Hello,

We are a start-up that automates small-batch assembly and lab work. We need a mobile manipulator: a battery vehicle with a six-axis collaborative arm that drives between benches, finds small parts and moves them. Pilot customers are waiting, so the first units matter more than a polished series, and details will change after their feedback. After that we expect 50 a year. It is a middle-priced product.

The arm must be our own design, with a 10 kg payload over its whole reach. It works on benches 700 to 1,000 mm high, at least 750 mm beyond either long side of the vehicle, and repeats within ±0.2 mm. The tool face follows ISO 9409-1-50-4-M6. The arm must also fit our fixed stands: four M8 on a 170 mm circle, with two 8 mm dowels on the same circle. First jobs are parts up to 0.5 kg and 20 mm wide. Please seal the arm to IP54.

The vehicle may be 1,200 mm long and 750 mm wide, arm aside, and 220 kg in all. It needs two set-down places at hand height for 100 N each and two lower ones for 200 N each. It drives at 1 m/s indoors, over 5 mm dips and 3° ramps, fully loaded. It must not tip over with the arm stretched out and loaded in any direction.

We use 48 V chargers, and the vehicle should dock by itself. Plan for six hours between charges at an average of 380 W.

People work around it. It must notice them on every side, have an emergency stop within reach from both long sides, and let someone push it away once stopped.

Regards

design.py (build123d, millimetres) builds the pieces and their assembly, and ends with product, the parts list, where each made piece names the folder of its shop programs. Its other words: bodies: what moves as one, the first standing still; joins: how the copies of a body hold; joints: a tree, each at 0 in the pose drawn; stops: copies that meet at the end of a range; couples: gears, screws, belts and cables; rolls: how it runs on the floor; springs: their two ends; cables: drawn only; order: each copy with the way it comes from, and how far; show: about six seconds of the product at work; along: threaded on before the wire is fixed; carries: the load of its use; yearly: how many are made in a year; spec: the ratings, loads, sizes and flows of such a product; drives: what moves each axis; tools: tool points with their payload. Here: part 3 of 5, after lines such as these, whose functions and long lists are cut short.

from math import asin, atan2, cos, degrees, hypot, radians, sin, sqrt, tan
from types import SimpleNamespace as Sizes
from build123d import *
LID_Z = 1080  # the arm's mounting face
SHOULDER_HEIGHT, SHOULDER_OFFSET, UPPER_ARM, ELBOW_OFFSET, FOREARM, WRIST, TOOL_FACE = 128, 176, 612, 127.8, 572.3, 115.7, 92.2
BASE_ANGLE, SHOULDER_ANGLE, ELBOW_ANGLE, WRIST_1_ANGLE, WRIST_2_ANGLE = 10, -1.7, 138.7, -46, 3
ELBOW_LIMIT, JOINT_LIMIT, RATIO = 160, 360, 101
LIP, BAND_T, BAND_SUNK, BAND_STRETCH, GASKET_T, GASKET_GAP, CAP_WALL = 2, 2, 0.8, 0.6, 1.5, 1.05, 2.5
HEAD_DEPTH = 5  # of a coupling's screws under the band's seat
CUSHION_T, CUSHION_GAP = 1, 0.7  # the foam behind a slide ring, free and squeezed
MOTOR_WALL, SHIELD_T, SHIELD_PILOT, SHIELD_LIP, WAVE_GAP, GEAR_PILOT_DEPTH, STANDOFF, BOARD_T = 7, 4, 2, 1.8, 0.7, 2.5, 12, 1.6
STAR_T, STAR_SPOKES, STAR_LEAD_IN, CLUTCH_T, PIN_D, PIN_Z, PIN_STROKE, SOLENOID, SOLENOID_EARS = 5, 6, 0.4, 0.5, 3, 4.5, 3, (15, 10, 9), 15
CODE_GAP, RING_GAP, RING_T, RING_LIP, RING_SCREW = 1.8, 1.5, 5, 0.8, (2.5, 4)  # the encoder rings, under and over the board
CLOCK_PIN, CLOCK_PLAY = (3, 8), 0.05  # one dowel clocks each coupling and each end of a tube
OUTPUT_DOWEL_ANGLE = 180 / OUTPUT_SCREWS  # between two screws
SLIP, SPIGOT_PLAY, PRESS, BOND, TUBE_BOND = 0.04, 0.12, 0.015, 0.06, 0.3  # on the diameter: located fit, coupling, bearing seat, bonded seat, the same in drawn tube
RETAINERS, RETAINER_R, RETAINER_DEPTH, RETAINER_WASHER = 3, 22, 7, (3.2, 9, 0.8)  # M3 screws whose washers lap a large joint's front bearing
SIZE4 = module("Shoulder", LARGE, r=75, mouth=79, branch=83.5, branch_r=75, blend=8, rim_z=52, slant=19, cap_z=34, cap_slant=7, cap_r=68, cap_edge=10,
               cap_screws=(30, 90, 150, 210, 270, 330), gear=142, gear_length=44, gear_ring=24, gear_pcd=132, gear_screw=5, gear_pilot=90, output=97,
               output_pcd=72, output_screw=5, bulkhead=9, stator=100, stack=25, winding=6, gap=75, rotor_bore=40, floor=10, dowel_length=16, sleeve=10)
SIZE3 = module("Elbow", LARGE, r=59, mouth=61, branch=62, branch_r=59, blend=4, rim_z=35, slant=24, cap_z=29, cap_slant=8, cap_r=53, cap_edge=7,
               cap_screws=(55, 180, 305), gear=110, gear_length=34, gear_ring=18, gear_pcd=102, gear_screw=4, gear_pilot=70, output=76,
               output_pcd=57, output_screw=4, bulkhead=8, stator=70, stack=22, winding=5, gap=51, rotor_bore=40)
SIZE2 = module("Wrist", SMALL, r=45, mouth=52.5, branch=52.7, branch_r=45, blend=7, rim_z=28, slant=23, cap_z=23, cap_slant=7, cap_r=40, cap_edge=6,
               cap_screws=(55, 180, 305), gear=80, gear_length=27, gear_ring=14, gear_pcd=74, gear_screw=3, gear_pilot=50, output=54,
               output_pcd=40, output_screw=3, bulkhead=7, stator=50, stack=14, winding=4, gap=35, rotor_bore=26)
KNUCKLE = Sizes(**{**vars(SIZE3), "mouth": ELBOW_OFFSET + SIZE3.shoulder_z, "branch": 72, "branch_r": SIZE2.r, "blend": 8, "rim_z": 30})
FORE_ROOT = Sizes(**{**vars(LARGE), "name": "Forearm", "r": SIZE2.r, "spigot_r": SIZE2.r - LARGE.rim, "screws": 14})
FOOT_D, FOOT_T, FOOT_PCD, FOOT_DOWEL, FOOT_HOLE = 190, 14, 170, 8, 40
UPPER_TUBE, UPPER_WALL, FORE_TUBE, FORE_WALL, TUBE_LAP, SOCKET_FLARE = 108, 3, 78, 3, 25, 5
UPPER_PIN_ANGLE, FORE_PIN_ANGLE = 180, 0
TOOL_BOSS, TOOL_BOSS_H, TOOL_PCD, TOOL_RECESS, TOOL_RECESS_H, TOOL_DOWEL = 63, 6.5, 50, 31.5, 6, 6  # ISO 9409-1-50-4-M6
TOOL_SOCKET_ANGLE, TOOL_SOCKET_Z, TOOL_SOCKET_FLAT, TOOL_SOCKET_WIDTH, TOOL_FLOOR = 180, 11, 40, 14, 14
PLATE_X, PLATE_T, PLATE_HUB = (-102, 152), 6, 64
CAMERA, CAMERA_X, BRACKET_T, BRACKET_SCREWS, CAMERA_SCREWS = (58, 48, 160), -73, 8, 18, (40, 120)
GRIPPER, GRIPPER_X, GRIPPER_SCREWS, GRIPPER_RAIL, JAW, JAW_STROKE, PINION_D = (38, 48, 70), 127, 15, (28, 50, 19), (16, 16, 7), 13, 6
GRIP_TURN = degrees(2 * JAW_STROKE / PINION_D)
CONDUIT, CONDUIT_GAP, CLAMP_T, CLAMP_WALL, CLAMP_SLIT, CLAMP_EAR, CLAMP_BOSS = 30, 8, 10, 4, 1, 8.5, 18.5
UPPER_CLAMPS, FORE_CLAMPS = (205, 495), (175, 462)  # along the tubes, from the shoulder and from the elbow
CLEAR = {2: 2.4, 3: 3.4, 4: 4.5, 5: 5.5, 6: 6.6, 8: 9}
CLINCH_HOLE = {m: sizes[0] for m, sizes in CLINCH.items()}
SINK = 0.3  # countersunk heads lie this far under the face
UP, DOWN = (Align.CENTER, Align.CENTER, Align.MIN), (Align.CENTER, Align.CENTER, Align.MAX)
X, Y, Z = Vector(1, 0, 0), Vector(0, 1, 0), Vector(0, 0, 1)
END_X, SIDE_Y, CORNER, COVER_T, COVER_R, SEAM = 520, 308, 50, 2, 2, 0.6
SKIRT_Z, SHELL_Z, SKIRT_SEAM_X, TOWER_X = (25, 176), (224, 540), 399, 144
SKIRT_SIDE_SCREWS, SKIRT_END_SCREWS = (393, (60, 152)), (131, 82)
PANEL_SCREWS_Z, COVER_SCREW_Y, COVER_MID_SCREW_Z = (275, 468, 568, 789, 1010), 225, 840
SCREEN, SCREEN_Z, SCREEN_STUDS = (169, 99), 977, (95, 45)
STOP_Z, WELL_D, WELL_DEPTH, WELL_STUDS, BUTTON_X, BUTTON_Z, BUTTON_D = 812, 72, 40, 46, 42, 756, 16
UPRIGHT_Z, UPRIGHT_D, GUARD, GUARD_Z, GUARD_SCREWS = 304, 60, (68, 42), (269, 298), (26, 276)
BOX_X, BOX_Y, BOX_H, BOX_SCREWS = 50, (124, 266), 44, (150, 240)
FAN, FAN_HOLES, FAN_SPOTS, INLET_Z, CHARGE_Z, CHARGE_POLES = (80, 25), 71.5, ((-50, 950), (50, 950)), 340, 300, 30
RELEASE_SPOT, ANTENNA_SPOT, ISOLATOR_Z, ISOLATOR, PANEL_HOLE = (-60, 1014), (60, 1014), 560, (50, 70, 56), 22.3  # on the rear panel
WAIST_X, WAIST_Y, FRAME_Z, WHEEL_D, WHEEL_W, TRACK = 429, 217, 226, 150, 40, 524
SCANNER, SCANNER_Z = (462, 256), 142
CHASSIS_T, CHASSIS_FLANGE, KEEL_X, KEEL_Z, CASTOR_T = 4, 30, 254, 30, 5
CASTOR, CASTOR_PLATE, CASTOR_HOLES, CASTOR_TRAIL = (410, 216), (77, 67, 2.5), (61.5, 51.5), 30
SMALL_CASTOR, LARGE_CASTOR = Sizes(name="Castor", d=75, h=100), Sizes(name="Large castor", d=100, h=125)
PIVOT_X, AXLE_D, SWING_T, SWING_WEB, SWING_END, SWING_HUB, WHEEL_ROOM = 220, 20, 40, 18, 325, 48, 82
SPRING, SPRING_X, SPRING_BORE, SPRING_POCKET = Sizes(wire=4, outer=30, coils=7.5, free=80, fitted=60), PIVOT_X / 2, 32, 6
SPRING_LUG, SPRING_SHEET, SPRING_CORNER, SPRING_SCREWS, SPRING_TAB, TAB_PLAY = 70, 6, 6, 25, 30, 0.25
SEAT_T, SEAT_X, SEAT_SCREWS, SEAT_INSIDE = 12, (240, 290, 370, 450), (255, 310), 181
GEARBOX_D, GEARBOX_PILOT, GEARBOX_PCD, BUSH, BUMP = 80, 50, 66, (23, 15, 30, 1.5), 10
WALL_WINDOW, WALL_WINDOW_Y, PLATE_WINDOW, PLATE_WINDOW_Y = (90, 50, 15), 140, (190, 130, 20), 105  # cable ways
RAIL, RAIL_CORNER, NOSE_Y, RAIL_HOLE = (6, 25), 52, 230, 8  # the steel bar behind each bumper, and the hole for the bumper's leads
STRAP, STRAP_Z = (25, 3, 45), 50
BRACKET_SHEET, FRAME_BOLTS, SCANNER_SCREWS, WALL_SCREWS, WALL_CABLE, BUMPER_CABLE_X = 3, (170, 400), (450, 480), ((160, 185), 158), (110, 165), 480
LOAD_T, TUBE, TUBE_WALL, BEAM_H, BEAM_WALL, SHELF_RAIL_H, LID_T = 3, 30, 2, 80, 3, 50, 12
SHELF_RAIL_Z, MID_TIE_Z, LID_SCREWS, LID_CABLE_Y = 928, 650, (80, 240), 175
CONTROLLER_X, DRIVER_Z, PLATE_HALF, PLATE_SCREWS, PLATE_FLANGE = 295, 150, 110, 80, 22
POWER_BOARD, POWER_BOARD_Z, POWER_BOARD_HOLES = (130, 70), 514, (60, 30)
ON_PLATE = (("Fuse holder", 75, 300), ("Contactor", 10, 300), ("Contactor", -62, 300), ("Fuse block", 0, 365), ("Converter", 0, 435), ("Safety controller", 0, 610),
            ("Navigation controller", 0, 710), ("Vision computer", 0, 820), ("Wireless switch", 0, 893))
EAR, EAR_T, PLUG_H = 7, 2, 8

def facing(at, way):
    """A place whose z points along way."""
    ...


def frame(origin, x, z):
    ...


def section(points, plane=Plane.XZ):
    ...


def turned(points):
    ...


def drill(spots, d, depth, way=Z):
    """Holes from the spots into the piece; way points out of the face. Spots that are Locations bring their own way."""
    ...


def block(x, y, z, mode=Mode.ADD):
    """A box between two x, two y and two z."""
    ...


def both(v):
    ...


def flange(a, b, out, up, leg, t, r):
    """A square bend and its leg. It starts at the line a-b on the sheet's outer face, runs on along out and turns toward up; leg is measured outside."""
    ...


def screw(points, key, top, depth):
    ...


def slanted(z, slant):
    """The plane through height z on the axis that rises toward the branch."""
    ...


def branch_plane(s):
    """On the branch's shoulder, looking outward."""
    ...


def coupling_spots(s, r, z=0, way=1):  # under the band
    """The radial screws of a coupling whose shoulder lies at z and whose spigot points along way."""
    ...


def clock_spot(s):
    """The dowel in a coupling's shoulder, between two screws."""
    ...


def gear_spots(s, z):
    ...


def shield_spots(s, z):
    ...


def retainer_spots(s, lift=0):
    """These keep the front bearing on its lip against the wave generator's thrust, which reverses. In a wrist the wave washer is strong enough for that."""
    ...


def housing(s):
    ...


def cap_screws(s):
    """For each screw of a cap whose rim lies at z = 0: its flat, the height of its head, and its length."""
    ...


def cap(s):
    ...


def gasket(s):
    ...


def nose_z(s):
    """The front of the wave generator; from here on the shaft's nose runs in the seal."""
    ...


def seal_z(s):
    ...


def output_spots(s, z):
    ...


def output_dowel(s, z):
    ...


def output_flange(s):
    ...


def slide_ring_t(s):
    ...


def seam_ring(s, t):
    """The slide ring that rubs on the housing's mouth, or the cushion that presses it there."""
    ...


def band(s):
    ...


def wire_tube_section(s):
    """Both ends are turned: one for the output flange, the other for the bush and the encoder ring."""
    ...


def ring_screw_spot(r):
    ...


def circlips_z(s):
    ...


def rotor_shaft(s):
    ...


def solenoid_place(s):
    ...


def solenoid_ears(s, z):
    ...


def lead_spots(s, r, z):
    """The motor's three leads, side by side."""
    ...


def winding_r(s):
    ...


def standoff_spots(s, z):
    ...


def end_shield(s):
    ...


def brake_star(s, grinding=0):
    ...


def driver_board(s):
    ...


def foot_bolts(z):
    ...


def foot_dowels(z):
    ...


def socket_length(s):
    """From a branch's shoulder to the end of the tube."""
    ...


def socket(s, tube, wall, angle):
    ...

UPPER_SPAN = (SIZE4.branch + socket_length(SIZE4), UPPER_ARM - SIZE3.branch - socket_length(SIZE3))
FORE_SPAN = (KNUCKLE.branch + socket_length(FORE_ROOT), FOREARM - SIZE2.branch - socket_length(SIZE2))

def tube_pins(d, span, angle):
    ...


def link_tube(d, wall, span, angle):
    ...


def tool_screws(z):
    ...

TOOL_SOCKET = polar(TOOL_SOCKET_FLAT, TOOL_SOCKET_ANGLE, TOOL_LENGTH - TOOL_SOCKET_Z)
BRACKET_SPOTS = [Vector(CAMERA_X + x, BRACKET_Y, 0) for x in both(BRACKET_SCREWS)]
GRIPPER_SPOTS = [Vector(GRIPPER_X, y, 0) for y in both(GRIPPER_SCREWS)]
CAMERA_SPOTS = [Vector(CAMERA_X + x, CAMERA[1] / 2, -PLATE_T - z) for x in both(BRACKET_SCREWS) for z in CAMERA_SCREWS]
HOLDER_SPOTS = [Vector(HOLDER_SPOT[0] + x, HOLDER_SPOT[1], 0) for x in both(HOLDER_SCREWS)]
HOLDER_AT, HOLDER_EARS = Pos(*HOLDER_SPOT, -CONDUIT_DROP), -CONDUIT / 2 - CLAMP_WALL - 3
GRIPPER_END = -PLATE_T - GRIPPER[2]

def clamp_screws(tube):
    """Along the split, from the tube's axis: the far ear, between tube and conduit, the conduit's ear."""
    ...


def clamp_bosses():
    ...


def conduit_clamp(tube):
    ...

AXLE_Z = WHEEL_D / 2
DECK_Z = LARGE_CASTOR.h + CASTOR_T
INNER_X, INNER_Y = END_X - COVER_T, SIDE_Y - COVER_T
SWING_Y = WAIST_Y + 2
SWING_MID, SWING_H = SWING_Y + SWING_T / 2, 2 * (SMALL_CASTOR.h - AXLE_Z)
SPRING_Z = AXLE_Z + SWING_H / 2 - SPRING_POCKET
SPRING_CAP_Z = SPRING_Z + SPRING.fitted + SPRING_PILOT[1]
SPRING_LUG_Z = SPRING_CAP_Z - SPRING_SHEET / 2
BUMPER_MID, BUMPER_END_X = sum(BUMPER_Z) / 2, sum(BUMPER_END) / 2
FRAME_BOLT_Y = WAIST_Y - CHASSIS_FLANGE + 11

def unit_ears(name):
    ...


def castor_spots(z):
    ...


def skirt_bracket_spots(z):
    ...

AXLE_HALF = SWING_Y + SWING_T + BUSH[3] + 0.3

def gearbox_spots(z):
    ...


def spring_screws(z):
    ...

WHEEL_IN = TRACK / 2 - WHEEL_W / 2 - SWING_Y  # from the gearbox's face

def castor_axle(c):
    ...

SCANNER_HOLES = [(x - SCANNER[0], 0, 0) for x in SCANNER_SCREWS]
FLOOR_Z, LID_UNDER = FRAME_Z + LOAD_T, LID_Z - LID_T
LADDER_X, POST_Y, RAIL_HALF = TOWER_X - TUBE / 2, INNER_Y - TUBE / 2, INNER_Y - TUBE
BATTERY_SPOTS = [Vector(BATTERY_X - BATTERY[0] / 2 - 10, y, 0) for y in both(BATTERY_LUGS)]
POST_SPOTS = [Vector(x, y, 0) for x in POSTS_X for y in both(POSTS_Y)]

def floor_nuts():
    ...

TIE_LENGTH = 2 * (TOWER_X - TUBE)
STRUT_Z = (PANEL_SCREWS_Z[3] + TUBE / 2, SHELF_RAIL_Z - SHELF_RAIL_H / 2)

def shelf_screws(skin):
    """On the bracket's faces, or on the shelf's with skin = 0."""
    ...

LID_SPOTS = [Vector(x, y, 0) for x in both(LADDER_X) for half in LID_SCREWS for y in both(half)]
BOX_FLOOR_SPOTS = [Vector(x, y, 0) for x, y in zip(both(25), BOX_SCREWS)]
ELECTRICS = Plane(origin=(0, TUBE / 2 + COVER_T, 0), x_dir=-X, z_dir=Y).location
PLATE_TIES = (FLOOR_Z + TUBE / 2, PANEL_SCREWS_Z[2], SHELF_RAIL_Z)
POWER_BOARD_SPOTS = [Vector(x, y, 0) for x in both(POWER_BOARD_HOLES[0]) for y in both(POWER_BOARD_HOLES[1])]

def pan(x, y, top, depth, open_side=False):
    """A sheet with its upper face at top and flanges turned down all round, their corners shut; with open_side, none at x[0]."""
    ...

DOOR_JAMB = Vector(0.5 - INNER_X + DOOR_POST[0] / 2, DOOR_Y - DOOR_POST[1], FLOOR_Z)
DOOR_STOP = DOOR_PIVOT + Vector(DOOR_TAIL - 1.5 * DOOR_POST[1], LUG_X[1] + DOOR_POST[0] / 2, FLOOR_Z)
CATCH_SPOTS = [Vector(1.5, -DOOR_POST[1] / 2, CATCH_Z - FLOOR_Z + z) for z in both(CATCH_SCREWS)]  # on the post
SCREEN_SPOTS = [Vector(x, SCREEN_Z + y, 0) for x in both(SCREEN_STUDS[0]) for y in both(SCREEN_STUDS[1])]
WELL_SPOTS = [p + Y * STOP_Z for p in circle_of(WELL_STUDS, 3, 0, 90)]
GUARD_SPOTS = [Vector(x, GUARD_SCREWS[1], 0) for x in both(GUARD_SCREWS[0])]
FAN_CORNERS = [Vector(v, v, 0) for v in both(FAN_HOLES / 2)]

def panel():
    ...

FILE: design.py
def make_control_panel():
    with BuildPart() as part:
        panel()
        with Locations((0, SCREEN_Z, 0)):
            Box(SCREEN[0] + 1, SCREEN[1] + 1, COVER_T, align=DOWN, mode=Mode.SUBTRACT)
        drill([(x, BUTTON_Z, 0) for x in both(BUTTON_X)], BUTTON_D + 0.2, COVER_T)
        drill([(0, UPRIGHT_Z, 0)], UPRIGHT_D + 4, COVER_T)
        drill(SCREEN_SPOTS, 3, COVER_T)
        drill(GUARD_SPOTS, CLEAR[3], COVER_T)
    return part.part


def make_rear_panel():
    with BuildPart() as part:
        panel()
        with BuildSketch():
            for x, z in FAN_SPOTS:
                for y in range(-30, 31, 10):
                    with Locations((x, z + y)):
                        SlotOverall(round(2 * sqrt(36**2 - y**2)), 6)
            with Locations((0, INLET_Z)):
                with GridLocations(90, 10, 2, 7):
                    SlotOverall(80, 6)
        extrude(amount=-COVER_T, mode=Mode.SUBTRACT)
        drill([p + Vector(x, z, 0) for x, z in FAN_SPOTS for p in FAN_CORNERS], CLEAR[4], COVER_T)
        drill([RELEASE_SPOT, ANTENNA_SPOT], BUTTON_D + 0.2, COVER_T)
        drill([(0, ISOLATOR_Z, 0)], PANEL_HOLE, COVER_T)
    return part.part


def fan():
    size, depth = FAN
    with BuildPart() as part:
        with BuildSketch():
            RectangleRounded(size, size, 4)
            Circle(size / 2 - 2, mode=Mode.SUBTRACT)
            Circle(16)
        extrude(amount=-depth)
        with Locations((0, 0, -depth)):
            Box(size - 2, 3, 2, align=UP)
        with PolarLocations(26, 7):
            with Locations((0, 0, -11)):
                Box(22, 22, 1.2, rotation=(40, 0, 0))
        drill(FAN_CORNERS, CLEAR[4], depth)
    return part.part


def screen():
    with BuildPart() as part:
        Box(*SCREEN, COVER_T, align=DOWN)
        block(both(SCREEN_STUDS[0] + 6), both(SCREEN_STUDS[1] + 10), (-COVER_T - 3, -COVER_T))
        block(both(85), both(52), (-35, -COVER_T))
        block(both(7), both(6), (-35 - PLUG_H, -35))
        drill([p - Vector(0, SCREEN_Z, COVER_T) for p in SCREEN_SPOTS], CLEAR[3], 3)
        with Locations((0, 2, 0)):
            Box(155, 87, 1, align=DOWN, mode=Mode.SUBTRACT)
    return part.part


def screen_glass():
    with BuildPart() as part:
        with Locations((0, 2, 0)):
            Box(155, 87, 1, align=DOWN)
    return part.part


def make_stop_well():
    r, t = WELL_D / 2 - 1, 3
    with BuildPart() as part:
        revolve(section([(PANEL_HOLE / 2, -WELL_DEPTH), (r - 2, -WELL_DEPTH, 2), (r, -COVER_T), (WELL_STUDS + 6, -COVER_T), (WELL_STUDS + 6, -COVER_T - t), (r + t, -COVER_T - t),
                         (r + 1, -WELL_DEPTH - t, 3), (PANEL_HOLE / 2, -WELL_DEPTH - t)]), Axis.Z)  # IEC 60947-5-1 hole
        drill([p - Vector(0, STOP_Z, COVER_T) for p in WELL_SPOTS], 3.6, t)
    return part.part


def stop_button():
    with BuildPart() as part:
        revolve(section([(0, -16), (11, -16), (11, 0), (15, 0), (15, 12, 1), (10, 12), (10, 19), (20, 21), (20, 32), (0, 34)]), Axis.Z)
        fillet(part.edges().filter_by(GeomType.CIRCLE).group_by(Axis.Z)[-1], 4)
        revolve(section([(0, 32.5), (6, 32.5), (8, 34), (0, 34)]), Axis.Z, mode=Mode.SUBTRACT)  # the dish in its face
    return part.part


def stop_contacts():
    with BuildPart() as part:
        Box(30, 40, 42, align=DOWN)
        drill([(0, 0, 0)], 22, 15)
    return part.part


def push_button():
    return turned([(0, -28), (6, -28), (6, -14), (8, -14), (8, 0), (9.5, 0), (9.5, 2, 1), (6.5, 2), (6.5, 1.5), (6, 1.5), (6, 3, 0.5), (0, 3)])


def key_switch():
    with BuildPart() as part:
        add(push_button())
        block(both(0.8), both(3.5), (-9, 3), Mode.SUBTRACT)
    return part.part


def antenna():
    return turned([(0, -22), (4, -22), (4, -14), (8, -14), (8, 0), (23, 0), (23, 14, 5), (0, 14)])


def isolator_knob():
    with BuildPart() as part:
        revolve(section([(0, -16), (11, -16), (11, 0), (24, 0), (24, 8, 2), (0, 8)]), Axis.Z)
        with BuildSketch(Plane.XY.offset(8)):
            SlotOverall(42, 10, rotation=90)
        extrude(amount=12)
    return part.part


def isolator_contacts():
    with BuildPart() as part:
        Box(*ISOLATOR, align=DOWN)
        drill([(0, 0, 0)], 22, 15)
    return part.part


def button_nut():
    with BuildPart() as part:
        with BuildSketch():
            RegularPolygon(9.5, 6, major_radius=False)
            Circle(BUTTON_D / 2, mode=Mode.SUBTRACT)
        extrude(amount=-3)
    return part.part


def upright_scanner():
    with BuildPart() as part:
        revolve(section([(0, -45), (30, -45, 2), (30, -COVER_T), (UPRIGHT_D / 2, 8), (UPRIGHT_D / 2 - 2, 9), (UPRIGHT_D / 2 - 2, 30), (UPRIGHT_D / 2, 31), (UPRIGHT_D / 2, GUARD[1] - 3.5), (0, GUARD[1] - 3.5)]), Axis.Z)
        block(both(35), both(35), (-COVER_T - 3, -COVER_T))
        block(both(7), both(6), (-45 - PLUG_H, -45))
        drill([p - Vector(0, UPRIGHT_Z, COVER_T) for p in GUARD_SPOTS], CLEAR[3], 3)
    return part.part


def make_scanner_guard():
    width, depth = GUARD
    low, high = (z - UPRIGHT_Z for z in GUARD_Z)
    with BuildPart() as part:
        block(both(width / 2), (low, high), (0, depth - 2.5))
        drill([(0, 0, 0)], UPRIGHT_D + 2, depth, -Z)
        with BuildSketch(Plane.XY.offset(depth)):
            Circle(width / 2)
            with Locations((0, low / 2)):
                Rectangle(width, -low)
        extrude(amount=-2.5)
        drill([p - Y * UPRIGHT_Z for p in GUARD_SPOTS], 2.2, 14, -Z)
    return part.part


def tapping_screw(length):  # 2.9
    return screw([(0, -length), (1.45, -length, 1), (1.45, 0), (2.8, 0), (2.8, 2.2, 0.8), (0, 2.2)], 2, 2.2, 1.3)


def stud():  # M3 x 10, pressed in flush
    return turned([(0, 0), (1.5, 0), (1.5, 10, 0.35), (0, 10)])


BOX_SPOTS = [facing((side * BOX_X, y, 12), X * side) for side in both(1) for y in BOX_SCREWS]


def make_cable_box_floor():
    half, y = BOX_X - 2 * COVER_T - COVER_R, (BOX_Y[0] + 4, BOX_Y[1] - 6)
    with BuildPart() as part:
        block(both(half), y, (0, COVER_T))
        for side in both(1):
            flange((side * half, y[0], 0), (side * half, y[1], 0), X * side, Z, 22, COVER_T, COVER_R)
        drill([p * Pos(0, 0, -COVER_T) for p in BOX_SPOTS], CLINCH_HOLE[3], COVER_T)
        drill([p + Z * COVER_T for p in BOX_FLOOR_SPOTS], CLEAR[4], COVER_T)
        drill([(0, LID_CABLE_Y, COVER_T)], 28, COVER_T)
    return part.part


def make_cable_box():  # x runs away from the arm
    with BuildPart() as part:
        pan(BOX_Y, both(BOX_X), BOX_H, BOX_H - 0.5, open_side=True)
        drill([Rot(0, 0, -90) * p for p in BOX_SPOTS], CLEAR[3], COVER_T)
    return part.part


# ================================================================ the pieces that come in several sizes
def make_shoulder_housing():
    return housing(SIZE4)


def make_shoulder_cap():
    return cap(SIZE4)


def make_shoulder_gasket():
    return gasket(SIZE4)


def make_shoulder_output_flange():
    return output_flange(SIZE4)


def make_shoulder_slide_ring():
    return seam_ring(SIZE4, slide_ring_t(SIZE4))


def make_shoulder_cushion():
    return seam_ring(SIZE4, CUSHION_T)


def make_shoulder_band():
    return band(SIZE4)

def make_shoulder_wire_tube():
    return turned(wire_tube_section(SIZE4))


def make_shoulder_shaft():
    return rotor_shaft(SIZE4)


def make_shoulder_end_shield():
    return end_shield(SIZE4)


def make_elbow_housing():
    return housing(SIZE3)


def make_elbow_cap():
    return cap(SIZE3)


def make_elbow_gasket():
    return gasket(SIZE3)


def make_elbow_output_flange():
    return output_flange(SIZE3)


def make_elbow_slide_ring():
    return seam_ring(SIZE3, slide_ring_t(SIZE3))


def make_elbow_cushion():
    return seam_ring(SIZE3, CUSHION_T)


def make_elbow_band():
    return band(SIZE3)


def make_elbow_wire_tube():
    return turned(wire_tube_section(SIZE3))


def make_elbow_shaft():
    return rotor_shaft(SIZE3)


def make_elbow_end_shield():
    return end_shield(SIZE3)


def make_wrist_housing():
    return housing(SIZE2)


def make_wrist_cap():
    return cap(SIZE2)


def make_wrist_gasket():
    return gasket(SIZE2)


def make_wrist_output_flange():
    return output_flange(SIZE2)


def make_wrist_slide_ring():
    return seam_ring(SIZE2, slide_ring_t(SIZE2))


def make_wrist_cushion():
    return seam_ring(SIZE2, CUSHION_T)


def make_wrist_band():
    return band(SIZE2)


def make_wrist_wire_tube():
    return turned(wire_tube_section(SIZE2))


def make_wrist_shaft():
    return rotor_shaft(SIZE2)


def make_wrist_end_shield():
    return end_shield(SIZE2)


def make_large_brake_star():
    return brake_star(SIZE3)


def make_large_driver_board():
    return driver_board(SIZE3)


def make_small_brake_star():
    return brake_star(SIZE2)


def make_small_driver_board():
    return driver_board(SIZE2)


def make_forearm_housing():
    return housing(KNUCKLE)


def make_shoulder_socket():
    return socket(SIZE4, UPPER_TUBE, UPPER_WALL, UPPER_PIN_ANGLE)


def make_elbow_socket():
    return socket(SIZE3, UPPER_TUBE, UPPER_WALL, UPPER_PIN_ANGLE)


def make_forearm_socket():
    return socket(SIZE2, FORE_TUBE, FORE_WALL, FORE_PIN_ANGLE)


def make_forearm_root_socket():
    return socket(FORE_ROOT, FORE_TUBE, FORE_WALL, FORE_PIN_ANGLE)


def make_forearm_band():
    return band(FORE_ROOT)


def make_upper_arm_tube():
    return link_tube(UPPER_TUBE, UPPER_WALL, UPPER_SPAN, UPPER_PIN_ANGLE)


def make_forearm_tube():
    return link_tube(FORE_TUBE, FORE_WALL, FORE_SPAN, FORE_PIN_ANGLE)


def make_upper_arm_clamp():
    return conduit_clamp(UPPER_TUBE)


def make_forearm_clamp():
    return conduit_clamp(FORE_TUBE)


# ================================================================ where every copy stands, and the order in which it goes in
# Every screw in the arm, the drives and the chassis goes in with medium thread locker.
COPIES, BODIES, JOINS, JOINTS, COUPLES, DRIVES, STOPS, SPRINGS, CABLES = {}, {"chassis": []}, [], [], [], [], [], [], []
HERE, TURNED = Location(), Rot(0, 0, 180)
FLIP = Rot(180, 0, 0)


def at(frame, *p):
    return (frame * Pos(Vector(*p))).position


def way(frame, v=Z):
    return at(frame, v) - frame.position


def place(piece, body, *spots):
    """Adds copies of a piece and gives their names."""
    known = COPIES.setdefault(piece, [])
    known += spots
    names = [f"{piece}-{k + 1}" for k in range(len(known) - len(spots), len(known))]
    BODIES.setdefault(body, []).extend(names)
    return names


def one(piece, body, spot=HERE):
    return place(piece, body, spot)[0]


def put(names, source, travel=60):
    return {"put": [names] if isinstance(names, str) else names, "from": source, "travel": travel}


def group(name, steps, source, travel):
    return [{"group": name, "steps": steps}, put("@" + name, source, travel)]


def join(kind, piece, *others):
    JOINS.extend([piece, other, kind] for other in others)


def fit(piece, body, base, spots, out=Z, travel=50):
    """Steps that put screws or nuts at the spots of base, each along its own z."""
    spots = [base * (p if isinstance(p, Location) else facing(p, out)) for p in spots]
    steps = {}
    for name, spot in zip(place(piece, body, *spots), spots):
        steps.setdefault(tuple(round(v, 3) + 0 for v in way(spot)), put([], way(spot), travel))["put"].append(name)
    return list(steps.values())


def clinched(sheet, source, base, spots, travel=60):
    """Presses nuts into the back of a sheet on the bench, then puts it in; spots: for each thread, places that look away from the sheet."""
    nuts = [step for m, places in spots.items() for step in fit(f"Clinch nut M{m}", "chassis", base, places, travel=15)]
    join("press", sheet, *[name for step in nuts for name in step["put"]])  # the sheet flows into the nut's undercut
    return group(sheet.lower().replace("-", " ") + " with nuts", [put(sheet, Z), *nuts], source, travel)


def riveted(tube, m, base, spots, out=Z):
    steps = fit(f"Rivet nut M{m}", "chassis", base, spots, out, 25)
    join("crimp", tube, *[name for step in steps for name in step["put"]])  # pulled up until the shank folds against the wall
    return steps


def hinge(name, on, moves, origin, axis, **more):
    JOINTS.append({"name": name, "type": "hinge", "on": on, "moves": moves, "at": origin, "axis": axis, **more})


ACROSS = -Y.rotate(Axis.Z, BASE_ANGLE)  # J2, J3 and J4
leaning = lambda angle: Z.rotate(Axis((0, 0, 0), ACROSS), -angle)
UPPER_WAY, FORE_WAY = leaning(SHOULDER_ANGLE), leaning(SHOULDER_ANGLE + ELBOW_ANGLE)
WRIST_WAY = leaning(SHOULDER_ANGLE + ELBOW_ANGLE + WRIST_1_ANGLE)
TOOL_WAY = WRIST_WAY.cross(ACROSS).rotate(Axis((0, 0, 0), WRIST_WAY), WRIST_2_ANGLE)
J1 = frame(Z * (LID_Z + SHOULDER_HEIGHT), ACROSS, Z)
J2 = frame(J1.position + ACROSS * SHOULDER_OFFSET, UPPER_WAY, ACROSS)
J3 = frame(J2.position + UPPER_WAY * UPPER_ARM, -UPPER_WAY, ACROSS)
ELBOW_END = frame(J3.position - ACROSS * ELBOW_OFFSET, FORE_WAY, -ACROSS)
J4 = frame(ELBOW_END.position + FORE_WAY * FOREARM, -FORE_WAY, -ACROSS)
J5 = frame(J4.position + ACROSS * WRIST, -ACROSS, -WRIST_WAY)
J6 = frame(J5.position + WRIST_WAY * WRIST, -WRIST_WAY, -TOOL_WAY)
TOOL = frame(J6.position + TOOL_WAY * TOOL_FACE, WRIST_WAY, -TOOL_WAY)
FOOT = Pos(0, 0, LID_Z)
# Each axis: name, size, housing's place and link, the link on its output, how the output is clocked, speed, rated and peak torque.
AXES = [Sizes(name=name, s=s, at=spot, link=link, out=out, out_at=frame(spot.position, clock, way(spot)), speed=speed, rated=rated, peak=peak)
        for name, s, spot, link, out, clock, speed, rated, peak in (
            ("base", SIZE4, J1, "shoulder", "chassis", X, 120, 223, 330), ("shoulder", SIZE4, J2, "upper arm", "shoulder", Z, 120, 223, 330),
            ("elbow", SIZE3, J3, "upper arm", "forearm", FORE_WAY, 180, 105, 150), ("wrist 1", SIZE2, J4, "forearm", "wrist link 1", -WRIST_WAY, 180, 28, 54),
            ("wrist 2", SIZE2, J5, "wrist link 1", "wrist link 2", -TOOL_WAY, 180, 28, 54), ("wrist 3", SIZE2, J6, "wrist link 2", "tool", WRIST_WAY, 180, 28, 54))]


def kind_of(s):
    return "Small" if s is SIZE2 else "Large"


def clock_pin(s, cup, body, base):
    """The step that presses a coupling's dowel into its cup."""
    pin = one("Dowel 3x8", body, base * Pos(clock_spot(s) - Z * CLOCK_PIN[1] / 2))
    join("press", cup, pin)
    return put(pin, -way(base), 20)


def joint_module(a):
    """Builds one joint on the bench."""
    s, base, link, size, kind = a.s, a.at, a.link, a.s.name, kind_of(a.s)
    spin, pin_body, rear, front, top = f"{a.name} rotor", f"{a.name} brake pin", way(base), -way(base), s.shield_z + SHIELD_T
    fixed = lambda piece, z=0: one(piece, link, base * Pos(0, 0, z))
    turning = lambda piece, z=0: one(piece, spin, base * Pos(0, 0, z))
    output = lambda piece, z=0: one(piece, a.out, a.out_at * Pos(0, 0, z))
    case, shaft, shield = fixed(f"{size} housing"), turning(f"{size} shaft"), fixed(f"{size} end shield", s.shield_z)
    stack, coils, magnets = fixed(f"{size} stator", s.stack_z), [fixed(f"{size} windings", s.stack_z + z) for z in (-s.winding, s.stack)], turning(f"{size} rotor", s.stack_z)
    bearings = [[fixed(f"{kind} bearing outer", z), turning(f"{kind} bearing inner", z)] for z in (s.front_z, s.rear_z)]
    clutch, star, code = turning(f"{size} tolerance ring", s.star_z), turning(f"{kind} brake star", s.star_z), turning(f"{kind} motor encoder ring", s.ring_z)
    clips = [turning(f"{kind} circlip", z) for z in circlips_z(s)]
    brake = [one(piece, body, base * Pos(0, 0, top) * solenoid_place(s)) for piece, body in (("Brake solenoid", link), ("Brake pin", pin_body))]
    gear = [fixed(f"{size} reducer", s.gear_z), output(f"{size} reducer output", s.output_z), turning(f"{size} wave generator", nose_z(s))]
    cup, tube, seal = output(f"{size} output flange", s.shoulder_z), output(f"{size} wire tube"), output(f"{kind} shaft seal", seal_z(s))
    pin = one(f"Dowel {s.dowel}x{s.dowel_length}", a.out, a.out_at * Pos(output_dowel(s, s.output_z - s.floor)) * Rot(0, 0, OUTPUT_DOWEL_ANGLE))
    board, steady, encoder = fixed(f"{kind} driver board", s.board_z), fixed(f"{kind} tube bush", s.board_z + BOARD_T), base * Pos(0, 0, s.encoder_z)
    slide_z = -s.mouth - slide_ring_t(s)
    slide, cushion = output(f"{size} slide ring", slide_z), output(f"{size} cushion", slide_z - CUSHION_T)
    bushes = place("Lead bush", link, *[base * Pos(p) for p in lead_spots(s, winding_r(s), top)])
    retainers = fit("Large washer M3", link, base, retainer_spots(s)) + fit("Button screw M3x6", link, base, retainer_spots(s, RETAINER_WASHER[2]))
    steps = [put(case, rear), put(bearings[0], rear, 120), *retainers, put([stack, *coils], rear, 120),
             *group(f"{a.name} shaft", [put(shaft, rear), put(magnets, rear, 80)], rear, 140), put(bearings[1], rear),
             put(fixed(f"{kind} wave washer", s.rear_z + s.bearing[2]), rear), put(shield, rear, 80), put(bushes, rear), *fit("Cap screw M3x10", link, base, shield_spots(s, top)),
             put(clips[0], rear), put(clutch, rear), put(star, rear), put(clips[1], rear), put(code, rear), put(brake, rear), *fit("Cap screw M2x6", link, base, solenoid_ears(s, top + 1)),
             *fit("Standoff", link, base, standoff_spots(s, top)), put(fixed(f"{size} gear seal", s.gear_z - 0.75), front, 80), put(gear, front, 90),
             *fit(f"Cap screw M{s.gear_screw}x{gear_screw_length(s)}", link, base, gear_spots(s, s.gear_z - s.gear_ring), -Z, 70),
             *group(f"{a.name} output", [put(cup, rear), put(pin, rear), clock_pin(s, cup, a.out, a.out_at * Pos(0, 0, s.shoulder_z)), put(seal, rear), put(tube, rear),
                                         put(cushion, rear, 150), put(slide, rear, 150)], front, 160),
             *fit(f"Cap screw M{s.output_screw}x{output_screw_length(s)}", a.out, a.out_at, output_spots(s, s.output_z - s.floor), -Z),
             put(board, rear), put(steady, rear), *fit("Button screw M3x6", link, base, standoff_spots(s, s.board_z + BOARD_T)),
             put(one(f"{kind} output encoder ring", a.out, encoder), rear),
             *fit("Set screw M2.5x4", a.out, encoder, [ring_screw_spot((s.tube_seat - SLIP) / 2 + RING_SCREW[1])], -X, 20)]
    for pair in ((stack, case), (magnets, shaft), (gear[2], shaft), (tube, cup)):
        join("glue", *pair)  # with retaining compound
    join("press", shaft, bearings[0][1], bearings[1][1], code)
    join("press", case, bearings[0][0])
    join("press", cup, pin, seal)
    join("press", board, steady)
    join("snap", shaft, *clips)
    join("press", clutch, shaft, star)
    join("snap", shield, *bushes)
    carried = a.name in ("base", "shoulder")  # these two housings turn about their own fixed outputs
    limit, zero = (ELBOW_LIMIT, -ELBOW_ANGLE) if a.name == "elbow" else (JOINT_LIMIT, 0)
    hinge(a.name, *((a.out, link) if carried else (link, a.out)), base.position, rear, range=[-limit - zero, limit - zero])
    hinge(spin, link, spin, base.position, rear)
    COUPLES.append({"follows": spin, "drive": a.name, "ratio": -RATIO if carried else RATIO, "between": [gear[2], gear[1]], "unit": True})
    DRIVES.append({"joint": a.name, "by": [stack, magnets], "rated": a.rated, "peak": a.peak, "speed": a.speed, "brake": True})
    # The pin is drawn as the live solenoid holds it; without current its spring pushes it between the star's spokes.
    JOINTS.append({"name": pin_body, "type": "slide", "on": link, "moves": pin_body, "at": at(base * Pos(0, 0, top) * solenoid_place(s), 0, 0, PIN_Z),
                   "axis": way(base * solenoid_place(s), -X), "range": [0, PIN_STROKE]})
    DRIVES.append({"joint": pin_body, "by": brake, "rated": 2, "peak": 5, "speed": 100})
    return steps


def gear_screw_length(s):
    return {5: 35, 4: 25, 3: 20}[s.gear_screw]


def output_screw_length(s):
    return {5: 20, 4: 12, 3: 10}[s.output_screw]


def couple(s, body, base):
    """The radial screws of a coupling and the band over them; base lies on the shoulder and points into the cup."""
    steps = fit(f"Sunk screw M{s.screw}x{s.screw_length}", body, base, coupling_spots(s, s.r - BAND_SUNK - HEAD_DEPTH), travel=25)
    rubber = one(f"{s.name} band", body, base * Pos(0, 0, LIP))
    return [*steps, {"put": [rubber], "in_place": "opened"}]  # a closed ring, slipped on before the link and then stretched over the screws


def shut(s, body, base):
    """Gasket, cap and screws."""
    rim = base * Pos(0, 0, s.rim_z)
    steps = [put(one(f"{s.name} gasket", body, base * slanted(s.rim_z, s.slant).location), way(base)), put(one(f"{s.name} cap", body, rim), way(base))]
    for p, head, length in cap_screws(s):
        steps += fit(f"Cap screw M3x{length}", body, rim, [(p.X, p.Y, head)], travel=60)
    return steps


def tube_link(name, body, first, second, pins):
    """A tube bonded and pinned between its two sockets; first and second: piece, size and place on the branch's shoulder."""
    ends = [one(piece, body, spot) for piece, _, spot in (first, second)]
    along, base = way(first[2]), first[2] * Pos(0, 0, socket_length(first[1]))
    tube = one(name, body, base)
    pinning = fit("Dowel 3x8", body, base, [p * Pos(0, 0, -CLOCK_PIN[1] - 0.1) for p in pins], travel=20)
    join("glue", tube, *ends)
    join("press", tube, *pinning[0]["put"])
    steps = [put(ends[0], along), put(tube, along), put(ends[1], along), *pinning, *(clock_pin(s, end, body, spot) for end, (_, s, spot) in zip(ends, (first, second)))]
    return [*group(name, steps, along, 60), *couple(first[1], body, first[2])]


def clamps(name, body, base, tube, heights):
    """Three screws draw two halves tight round the tube and the conduit. base: z along the tube, x toward the conduit."""
    steps = []
    for z in heights:
        spot = base * Pos(0, 0, z)
        halves = place(f"{name} clamp", body, spot, spot * FLIP)
        steps += [put(half, way(spot, Y * side), 80) for half, side in zip(halves, (1, -1))]
        for x, y in zip(clamp_screws(tube), clamp_bosses()):
            steps += fit("Nut M3", body, spot, [(x, -y, 0)], -Y) + fit(f"Cap screw M3x{20 if y == CLAMP_EAR else 40}", body, spot, [(x, y, 0)], Y, 60)
    return steps


UPPER_LINE, FORE_LINE = frame(J2.position, UPPER_WAY.cross(ACROSS) * -1, UPPER_WAY), frame(ELBOW_END.position, FORE_WAY.cross(ACROSS) * -1, FORE_WAY)


def arm():
    base, shoulder, elbow, wrist_1, wrist_2, wrist_3 = AXES
    on_output = lambda a: couple(a.s, a.out, a.out_at * Pos(0, 0, a.s.shoulder_z))
    branch = lambda s, spot: spot * branch_plane(s).location
    add_joint = lambda a, source: group(f"{a.name} joint", joint_module(a), source, 60)
    pins = place("Dowel 8x20", "chassis", *[FOOT * Pos(p) for p in foot_dowels(-LID_T)])
    join("press", "Arm plate-1", *pins)
    steps = [put(pins, Z), put(one("Foot", "chassis", FOOT), Z), *fit("Washer M8", "chassis", FOOT, foot_bolts(FOOT_T)), *fit("Cap screw M8x25", "chassis", FOOT, foot_bolts(FOOT_T + 1.6))]
    steps += add_joint(base, Z) + on_output(base) + add_joint(shoulder, ACROSS) + on_output(shoulder)
    steps += tube_link("Upper arm tube", "upper arm", ("Shoulder socket", SIZE4, branch(SIZE4, J2)), ("Elbow socket", SIZE3, branch(SIZE3, J3)),
                       tube_pins(UPPER_TUBE, UPPER_SPAN, UPPER_PIN_ANGLE))
    steps += add_joint(elbow, UPPER_WAY) + couple(SIZE3, "upper arm", branch(SIZE3, J3))
    steps += [put(one("Forearm housing", "forearm", ELBOW_END), -ACROSS), *on_output(elbow)]
    steps += tube_link("Forearm tube", "forearm", ("Forearm root socket", FORE_ROOT, branch(KNUCKLE, ELBOW_END)), ("Forearm socket", SIZE2, branch(SIZE2, J4)),
                       tube_pins(FORE_TUBE, FORE_SPAN, FORE_PIN_ANGLE))
    steps += add_joint(wrist_1, FORE_WAY) + couple(SIZE2, "forearm", branch(SIZE2, J4))
    steps += add_joint(wrist_2, ACROSS) + on_output(wrist_1) + add_joint(wrist_3, WRIST_WAY) + on_output(wrist_2)
    face, supply = one("Tool flange", "tool", TOOL), one("Tool converter", "tool", TOOL * Pos(0, 0, TOOL_FLOOR))
    join("glue", supply, face)
    steps += group("tool flange", [put(face, TOOL_WAY), put(supply, -TOOL_WAY), *fit("Tool socket", "tool", TOOL, [TOOL_SOCKET], -X, 20)], TOOL_WAY, 60) + on_output(wrist_3)
    for s, body, spot in [*((a.s, a.link, a.at) for a in AXES), (KNUCKLE, "forearm", ELBOW_END)]:
        steps += shut(s, body, spot)
    jaw_z = GRIPPER_END - GRIPPER_RAIL[2]
    jaws = [one("Gripper jaw", f"jaw {k + 1}", TOOL * Pos(GRIPPER_X, 0, jaw_z) * Rot(0, 0, 180 * k) * Pos(0, 0.6, 0)) for k in range(2)]
    hand = [one("Gripper", "tool", TOOL), one("Gripper rail", "tool", TOOL), one("Gripper pinion", "gripper pinion", TOOL * Pos(GRIPPER_X, 0, jaw_z)), *jaws]
    sunk = lambda spots: [p - Z * SINK for p in spots]
    tooling = [put(one("Tool plate", "tool", TOOL), TOOL_WAY), put(one("Camera bracket", "tool", TOOL), TOOL_WAY), *fit("Sunk screw M4x16", "tool", TOOL, sunk(BRACKET_SPOTS)),
               put([one(piece, "tool", TOOL) for piece in ("Camera", "Projector window", "Lens window")], TOOL_WAY, 180),
               *fit("Sunk screw M4x16", "tool", TOOL, [p + Y * (BRACKET_T - SINK) for p in CAMERA_SPOTS], Y), put(hand, TOOL_WAY), *fit("Sunk screw M4x16", "tool", TOOL, sunk(GRIPPER_SPOTS))]
    holder = TOOL * HOLDER_AT
    tooling += [put(one("Conduit holder", "tool", holder), TOOL_WAY), *fit("Tapping screw 2.9x16", "tool", TOOL, HOLDER_SPOTS),
                *fit("Nut M3", "tool", holder, [(-CLAMP_EAR, 0, HOLDER_EARS)], -X), *fit("Cap screw M3x20", "tool", holder, [(CLAMP_EAR, 0, HOLDER_EARS)], X)]
    pin = one("Dowel 6x12", "tool", TOOL * Pos(TOOL_PCD / 2, 0, -5))
    join("press", pin, "Tool plate-1")
    steps += [*group("tooling", [*tooling, put(pin, -TOOL_WAY)], TOOL_WAY, 40), *fit("Cap screw M6x14", "tool", TOOL, tool_screws(-PLATE_T), -Z)]
    hinge("gripper", "tool", "gripper pinion", at(TOOL, GRIPPER_X, 0, jaw_z), way(TOOL), range=[0, GRIP_TURN])
    for k, side in enumerate((1, -1)):
        COUPLES.append({"follows": f"jaw {k + 1}", "drive": "gripper", "ratio": JAW_STROKE / GRIP_TURN, "between": [jaws[k], hand[2]], "unit": True})
        JOINTS.append({"name": f"jaw {k + 1}", "type": "slide", "on": "tool", "moves": f"jaw {k + 1}", "at": at(TOOL, GRIPPER_X, 0, jaw_z), "axis": way(TOOL, Y * side), "range": [0, JAW_STROKE]})
    DRIVES.append({"joint": "gripper", "by": hand[1:3], "rated": 0.3, "peak": 0.3, "speed": 900})
    return steps + clamps("Upper arm", "upper arm", UPPER_LINE, UPPER_TUBE, UPPER_CLAMPS) + clamps("Forearm", "forearm", FORE_LINE, FORE_TUBE, FORE_CLAMPS)


# ---------------------------------------------------------------- the vehicle
ENDS = (HERE, TURNED)
SIDES = (("left", 1), ("right", -1))
DRIVER_AT = [end * frame((KEEL_X - CHASSIS_T, 0, DRIVER_Z), -Y, -X) for end in ENDS]
CONTROLLER_AT = frame((CONTROLLER_X, 0, FLOOR_Z), Y, Z)
WHEELS = []


def swing_at(side):
    return frame((0, side * SWING_Y, AXLE_Z), X, Y * side)


def spring_at(side, z):
    return frame((SPRING_X, side * SWING_MID, z), X * side, Z)


def castor(c, body, x, y, screw):
    spot, name = Pos(x, y, c.h), f"castor {sum('castor' in wheel for wheel, _ in WHEELS) + 1}"
    parts = [one(f"{c.name} top", body, spot), one(f"{c.name} fork", name, spot), one(f"{c.name} wheel", f"{name} wheel", spot * facing(castor_axle(c), Y))]
    hinge(name, body, name, spot.position, Z)
    hinge(f"{name} wheel", name, f"{name} wheel", at(spot, castor_axle(c)), Y)
    WHEELS.append([f"{name} wheel", parts[2]])
    return [put(parts, -Z), *({"put": [one(screw, body, spot * facing(p, -Z))], "path": [Z * -18, Y * p.Y / 3, Z * -c.h]} for p in castor_spots(-CASTOR_PLATE[2]))]


def chassis():
    sides, crosses, plates, ends, rails = (place(piece, "chassis", *ENDS) for piece in ("Chassis side", "Cross wall", "Castor plate", "Chassis end", "Bumper rail"))
    side_nuts = {6: [facing((x, FRAME_BOLT_Y, FRAME_Z - CHASSIS_T), -Z) for half in FRAME_BOLTS for x in both(half)]}
    steps = [*clinched(sides[0], Y, HERE, side_nuts), put(crosses, -Y, 100), *clinched(sides[1], -Y, TURNED, side_nuts)]
    for k, end in enumerate(ENDS):
        steps += clinched(ends[k], way(end, X), end, {5: [facing((WAIST_X - CHASSIS_T, y, WALL_SCREWS[1]), -X) for y in WALL_SCREWS[0]]})
    steps += [put(plates[0], -Z, 120), *clinched(plates[1], -Z, TURNED, {8: [p + Vector(CASTOR[0], y, 0) for y in both(CASTOR[1]) for p in castor_spots(DECK_Z)]}, 120)]
    for k, end in enumerate(ENDS):
        steps.append(put(rails[k], -Z))
        join("weld", crosses[k], *sides, plates[k])
        join("weld", ends[k], *sides, plates[k])
        join("weld", plates[k], *sides, rails[k])
        for side in both(1):
            spot = end * frame((SKIRT_SEAM_X, side * (INNER_Y - BRACKET_SHEET), sum(SKIRT_SIDE_SCREWS[1]) / 2), X, Y * side)
            bracket = one("Skirt bracket", "chassis", spot)
            steps += clinched(bracket, way(spot), spot, {4: [facing(p, -Z) for p in skirt_bracket_spots(0)]})
            join("weld", bracket, plates[k], rails[k])
    for wall, (_, side) in zip(sides, SIDES):
        steps.append(put(lug := one("Spring lug", "chassis", spring_at(side, SPRING_LUG_Z)), Y * side))
        join("weld", lug, wall)  # MAG, a 3 mm fillet above and below
    steps.append(put(bars := place("Ballast bar", "chassis", *ENDS), -Z))
    for bar in bars:
        join("weld", bar, *sides)
    for y in both(CASTOR[1]):
        steps += castor(LARGE_CASTOR, "chassis", -CASTOR[0], y, "Cap screw M8x16")
    for k, end in enumerate(ENDS):
        steps += [put(one("Wheel driver", "chassis", DRIVER_AT[k]), way(DRIVER_AT[k]), 40), *fit("Cap screw M4x6", "chassis", DRIVER_AT[k], [p + Z * EAR_T for p in unit_ears("Wheel driver")])]
        eye = end * Pos(*SCANNER, SCANNER_Z)
        steps += group(f"scanner {k + 1}", [put(one("Scanner bracket", "chassis", end), Z), put(one("Safety scanner", "chassis", eye), Z),
                                            *fit("Cap screw M5x10", "chassis", eye, [Vector(p) - Z * BRACKET_SHEET for p in SCANNER_HOLES], -Z)], way(end, X), 120)
        steps += fit("Cap screw M5x10", "chassis", end, [(WAIST_X + BRACKET_SHEET, y, WALL_SCREWS[1]) for y in WALL_SCREWS[0]], X)
        steps += fit("Wall grommet", "chassis", end, [(WAIST_X, *WALL_CABLE)], X) + fit("Plate grommet", "chassis", end, [(BUMPER_CABLE_X, WALL_CABLE[0], DECK_Z)])
        join("snap", f"Wall grommet-{k + 1}", ends[k])
        join("snap", f"Plate grommet-{k + 1}", plates[k])
        steps += fit("Rail bush", "chassis", end, [(INNER_X - RAIL[0], WALL_CABLE[0], BUMPER_MID)], -X, 15)
        join("press", f"Rail bush-{k + 1}", rails[k])
        steps.append(put(guard := one("Wall edge guard", "chassis", end * frame((KEEL_X, WALL_WINDOW_Y, WALL_CABLE[1]), Y, X)), way(end, X), 20))
        join("snap", guard, crosses[k])
    steps += [put(one("Earthing strap", "chassis", TURNED), -X), *fit("Cap screw M4x10", "chassis", TURNED, [(KEEL_X + STRAP[1], 0, STRAP_Z)], X)]
    steps.append(put(one("Swing axle", "chassis", facing((PIVOT_X, 0, AXLE_Z), Y)), Y, 520))
    for k, (name, side) in enumerate(SIDES):
        spot, swing, wheel, out = swing_at(side), f"{name} swing arm", f"{name} wheel", Y * side
        lever, bushes = one("Swing arm", swing, spot), place("Swing bush", swing, spot * Pos(PIVOT_X, 0, SWING_T), spot * Pos(PIVOT_X, 0, 0) * FLIP)
        drive = [one("Wheel drive", swing, spot), one("Wheel drive shaft", wheel, spot)]
        rim = [one(piece, wheel, spot * Pos(0, 0, WHEEL_IN)) for piece in ("Drive wheel hub", "Drive tyre")]
        join("press", lever, *bushes)
        steps += group(swing, [put(lever, out), put(bushes[0], out), put(bushes[1], -out), put(drive, -out), *fit("Sunk screw M5x25", swing, spot, gearbox_spots(SWING_WEB - SINK)), put(rim, out),
                               *fit("Wheel washer", wheel, spot, [(0, 0, WHEEL_IN + 30)]), *fit("Cap screw M6x16", wheel, spot, [(0, 0, WHEEL_IN + 32)])], out, 260)
        steps += fit("Large washer M8", "chassis", HERE, [(PIVOT_X, side * AXLE_HALF, AXLE_Z)], out) + fit("Cap screw M8x16", "chassis", HERE, [(PIVOT_X, side * (AXLE_HALF + 2), AXLE_Z)], out)
        seat = one("Castor seat", swing, frame(Z * (SMALL_CASTOR.h + SEAT_T / 2), X, Z * side))
        steps += [{"put": [seat], "path": [X * 20, out * -45, Z * -DECK_Z]}, *fit("Cap screw M8x60", swing, HERE, [(x, side * SWING_MID, AXLE_Z - SWING_H / 2) for x in SEAT_SCREWS], -Z, 70)]
        reach, rise = SEAT_X[-1] - PIVOT_X, SWING_H / 2 + SEAT_T  # from the pivot to the seat's far upper edge
        low, high = degrees(atan2(rise, reach) - asin((LARGE_CASTOR.h - AXLE_Z) / hypot(reach, rise))), degrees(asin(BUMP / PIVOT_X))
        hinge(swing, "chassis", swing, (PIVOT_X, side * SWING_MID, AXLE_Z), Y, range=[low, high], holds_by="load")  # the floor sets the angle
        hinge(wheel, swing, wheel, (0, side * TRACK / 2, AXLE_Z), Y)
        STOPS.extend([{"joint": swing, "at": low, "between": [seat, plates[0]]}, {"joint": swing, "at": high, "between": [drive[0], sides[k]]}])
        DRIVES.append({"joint": wheel, "by": drive, "rated": 23, "peak": 68, "speed": 900, "brake": True})
        WHEELS.append([wheel, rim[1]])
        steps += castor(SMALL_CASTOR, swing, CASTOR[0], side * CASTOR[1], "Cap screw M8x12")
        foot, top = spring_at(side, SPRING_Z), spring_at(side, SPRING_CAP_Z)
        steps += [put(coil := one("Swing spring", "chassis", foot), Z, 140), put(one("Spring cap", "chassis", top), Z, 80), *fit("Cap screw M6x30", "chassis", top, spring_screws(SPRING_SHEET))]
        SPRINGS.append({"copy": coil, "from": ["chassis", at(foot, 0, 0, SPRING.fitted)], "to": [swing, foot.position]})
    return steps

def upper_frame():
    plate, tray = one("Load plate", "chassis"), one("Battery tray", "chassis")
    steps, posts, rails, rivets = clinched(plate, Z, HERE, {4: [facing(p + Z * FRAME_Z, -Z) for p in floor_nuts()]}), {}, {}, []
    join("weld", tray, plate)
    for k, end in enumerate(ENDS):
        out = way(end, X)
        rail = lambda piece, z: one(piece, "chassis", end * frame((LADDER_X, RAIL_HALF, z), X, -Y))
        for side in both(1):
            spot = end * frame((LADDER_X, side * POST_Y, FLOOR_Z), Y * side, Z)
            post = posts[k, round(way(spot, X).Y)] = one("Tower post", "chassis", spot)
            rivets += riveted(post, 4, end, [(LADDER_X, side * INNER_Y, z) for z in PANEL_SCREWS_Z], Y * side)
        pair = [posts[k, side] for side in both(1)]
        rails[k] = [*(rail("Tower rail", z) for z in (PLATE_TIES[0], *PANEL_SCREWS_Z[2:4])), rail("Shelf rail", SHELF_RAIL_Z), rail("Top beam", LID_UNDER - BEAM_H / 2)]
        strut, bracket = one("Shelf strut", "chassis", end * Pos(LADDER_X, 0, STRUT_Z[0])), one("Shelf bracket", "chassis", end)
        steps += [put(pair, Z), put(rails[k], out), put(strut, out), *clinched(bracket, out, end, {4: [p * FLIP for p in shelf_screws(COVER_T + BRACKET_SHEET)]})]
        for bar, z in zip((*rails[k][1:3], rails[k][4]), PANEL_SCREWS_Z[2:]):
            rivets += riveted(bar, 4, end, [(TOWER_X, y, z) for y in both(COVER_SCREW_Y)], X)
        rivets += riveted(strut, 4, end, [(TOWER_X, 0, COVER_MID_SCREW_Z)], X) + riveted(rails[k][4], 6, end, [p + Z * LID_UNDER for p in LID_SPOTS if p.X > 0])
        for bar in rails[k]:
            join("weld", bar, *pair)
        join("weld", plate, *pair, rails[k][0])
        join("weld", strut, *rails[k][2:4])
        join("weld", bracket, rails[k][3])
    tie = lambda y, z, face: one("Tower tie", "chassis", frame((-TIE_LENGTH / 2, y, z), Y * face, X))
    for side in both(1):
        steps.append(put(ties := [tie(side * POST_Y, z, -side) for z in (MID_TIE_Z, LID_UNDER - TUBE / 2)], Y * side))
        for bar in ties:
            join("weld", bar, posts[0, side], posts[1, side])
    for z, n in zip(PLATE_TIES, (0, 1, 3)):
        steps.append(put(bar := tie(0, z, 1), Z, 40))
        join("weld", bar, rails[0][n], rails[1][n])
        rivets += riveted(bar, 4, ELECTRICS, [(x, z, -COVER_T) for x in both(PLATE_SCREWS)])
    jambs = place("Door post", "chassis", Pos(DOOR_JAMB), Pos(DOOR_STOP) * Rot(0, 0, 90))
    join("weld", plate, *jambs)
    guard = one("Plate edge guard", "chassis", Pos(0, PLATE_WINDOW_Y, FLOOR_Z))
    join("snap", guard, plate)
    steps += [put(tray, Z), put(jambs, Z), *rivets, put(guard, Z, 20)]
    for end in ENDS:
        steps += [put(place("Deck post", "chassis", *[end * Pos(p + Z * FLOOR_Z) for p in POST_SPOTS]), Z), *fit("Cap screw M6x16", "chassis", end, [p + Z * FRAME_Z for p in POST_SPOTS], -Z)]
    return group("upper frame", steps, Z, 60) + fit("Cap screw M6x12", "chassis", HERE, [(x, y, FLOOR_Z) for half in FRAME_BOLTS for x in both(half) for y in both(FRAME_BOLT_Y)])


def electrics():
    behind = lambda p, x, z: facing(p + Vector(x, z, -COVER_T), -Z)
    steps = clinched(one("Electrical plate", "chassis", ELECTRICS), Y, ELECTRICS,
                     {4: [behind(p, x, z) for name, x, z in ON_PLATE for p in unit_ears(name)], 3: [behind(p, 0, POWER_BOARD_Z) for p in POWER_BOARD_SPOTS]})
    for name, x, z in ON_PLATE:
        spot = ELECTRICS * Pos(x, z, 0)
        steps += [put(one(name, "chassis", spot), Y), *fit("Cap screw M4x6", "chassis", spot, [p + Z * EAR_T for p in unit_ears(name)])]
    spot = ELECTRICS * Pos(0, POWER_BOARD_Z, 0)
    steps += [*fit("Standoff", "chassis", spot, POWER_BOARD_SPOTS), put(one("Power board", "chassis", spot * Pos(0, 0, STANDOFF)), Y),
              *fit("Button screw M3x6", "chassis", spot, [p + Z * (STANDOFF + BOARD_T) for p in POWER_BOARD_SPOTS])]
    steps = [{"group": "electrics", "steps": steps}, {"put": ["@electrics"], "path": [Y * 15, Z * 900]}] + fit("Cap screw M4x12", "chassis", ELECTRICS, [(x, z, 0) for x in both(PLATE_SCREWS) for z in PLATE_TIES])
    steps += [put(one("Arm controller", "chassis", CONTROLLER_AT), Y, 560), *fit("Cap screw M4x8", "chassis", CONTROLLER_AT, [p + Z * EAR_T for p in unit_ears("Arm controller")]),
              put(one("Door catch", "chassis"), -Y), *fit("Button screw M3x8", "chassis", Pos(DOOR_JAMB), [p - Y * 3 for p in CATCH_SPOTS], -Y),
              put(one("Battery", "chassis"), -X, 360), *fit("Cap screw M4x10", "chassis", HERE, [p + Z * (FLOOR_Z + COVER_T + 3) for p in BATTERY_SPOTS]),
              *group("arm plate", [put(one("Arm plate", "chassis", FOOT), Z), *fit("Lid gland", "chassis", FOOT, [Pos(0, LID_CABLE_Y, -LID_T) * FLIP])], Z, 60),
              *fit("Sunk screw M6x25", "chassis", FOOT, [p - Z * SINK for p in LID_SPOTS]),
              *clinched(one("Cable box floor", "chassis", FOOT), Z, FOOT, {3: [p * Pos(0, 0, -2 * COVER_T) * FLIP for p in BOX_SPOTS]}),
              *fit("Cap screw M4x10", "chassis", FOOT, [p + Z * COVER_T for p in BOX_FLOOR_SPOTS]), put(one("Cable box", "chassis", FOOT * Rot(0, 0, 90)), Z),
              *fit("White screw M3x6", "chassis", FOOT, BOX_SPOTS)]
    return steps


def panel_with_stop(face, base, more_studs=()):
    out, sunk = way(base), lambda piece, depth: one(piece, "chassis", base * Pos(0, STOP_Z, -depth))
    studs = place("Panel stud", "chassis", *[base * Pos(p) * FLIP for p in (*more_studs, *WELL_SPOTS)])
    join("press", face, *studs)  # clinched, with heads that are flush in the sheet
    return [put(face, -out), put(studs, out), put(sunk("Stop well", 0), -out), *fit("Nut M3", "chassis", base, [p - Z * (COVER_T + 3) for p in WELL_SPOTS], -Z),
            put(sunk("Stop button", WELL_DEPTH), out, 80), put(sunk("Stop contacts", WELL_DEPTH + 3), -out)]
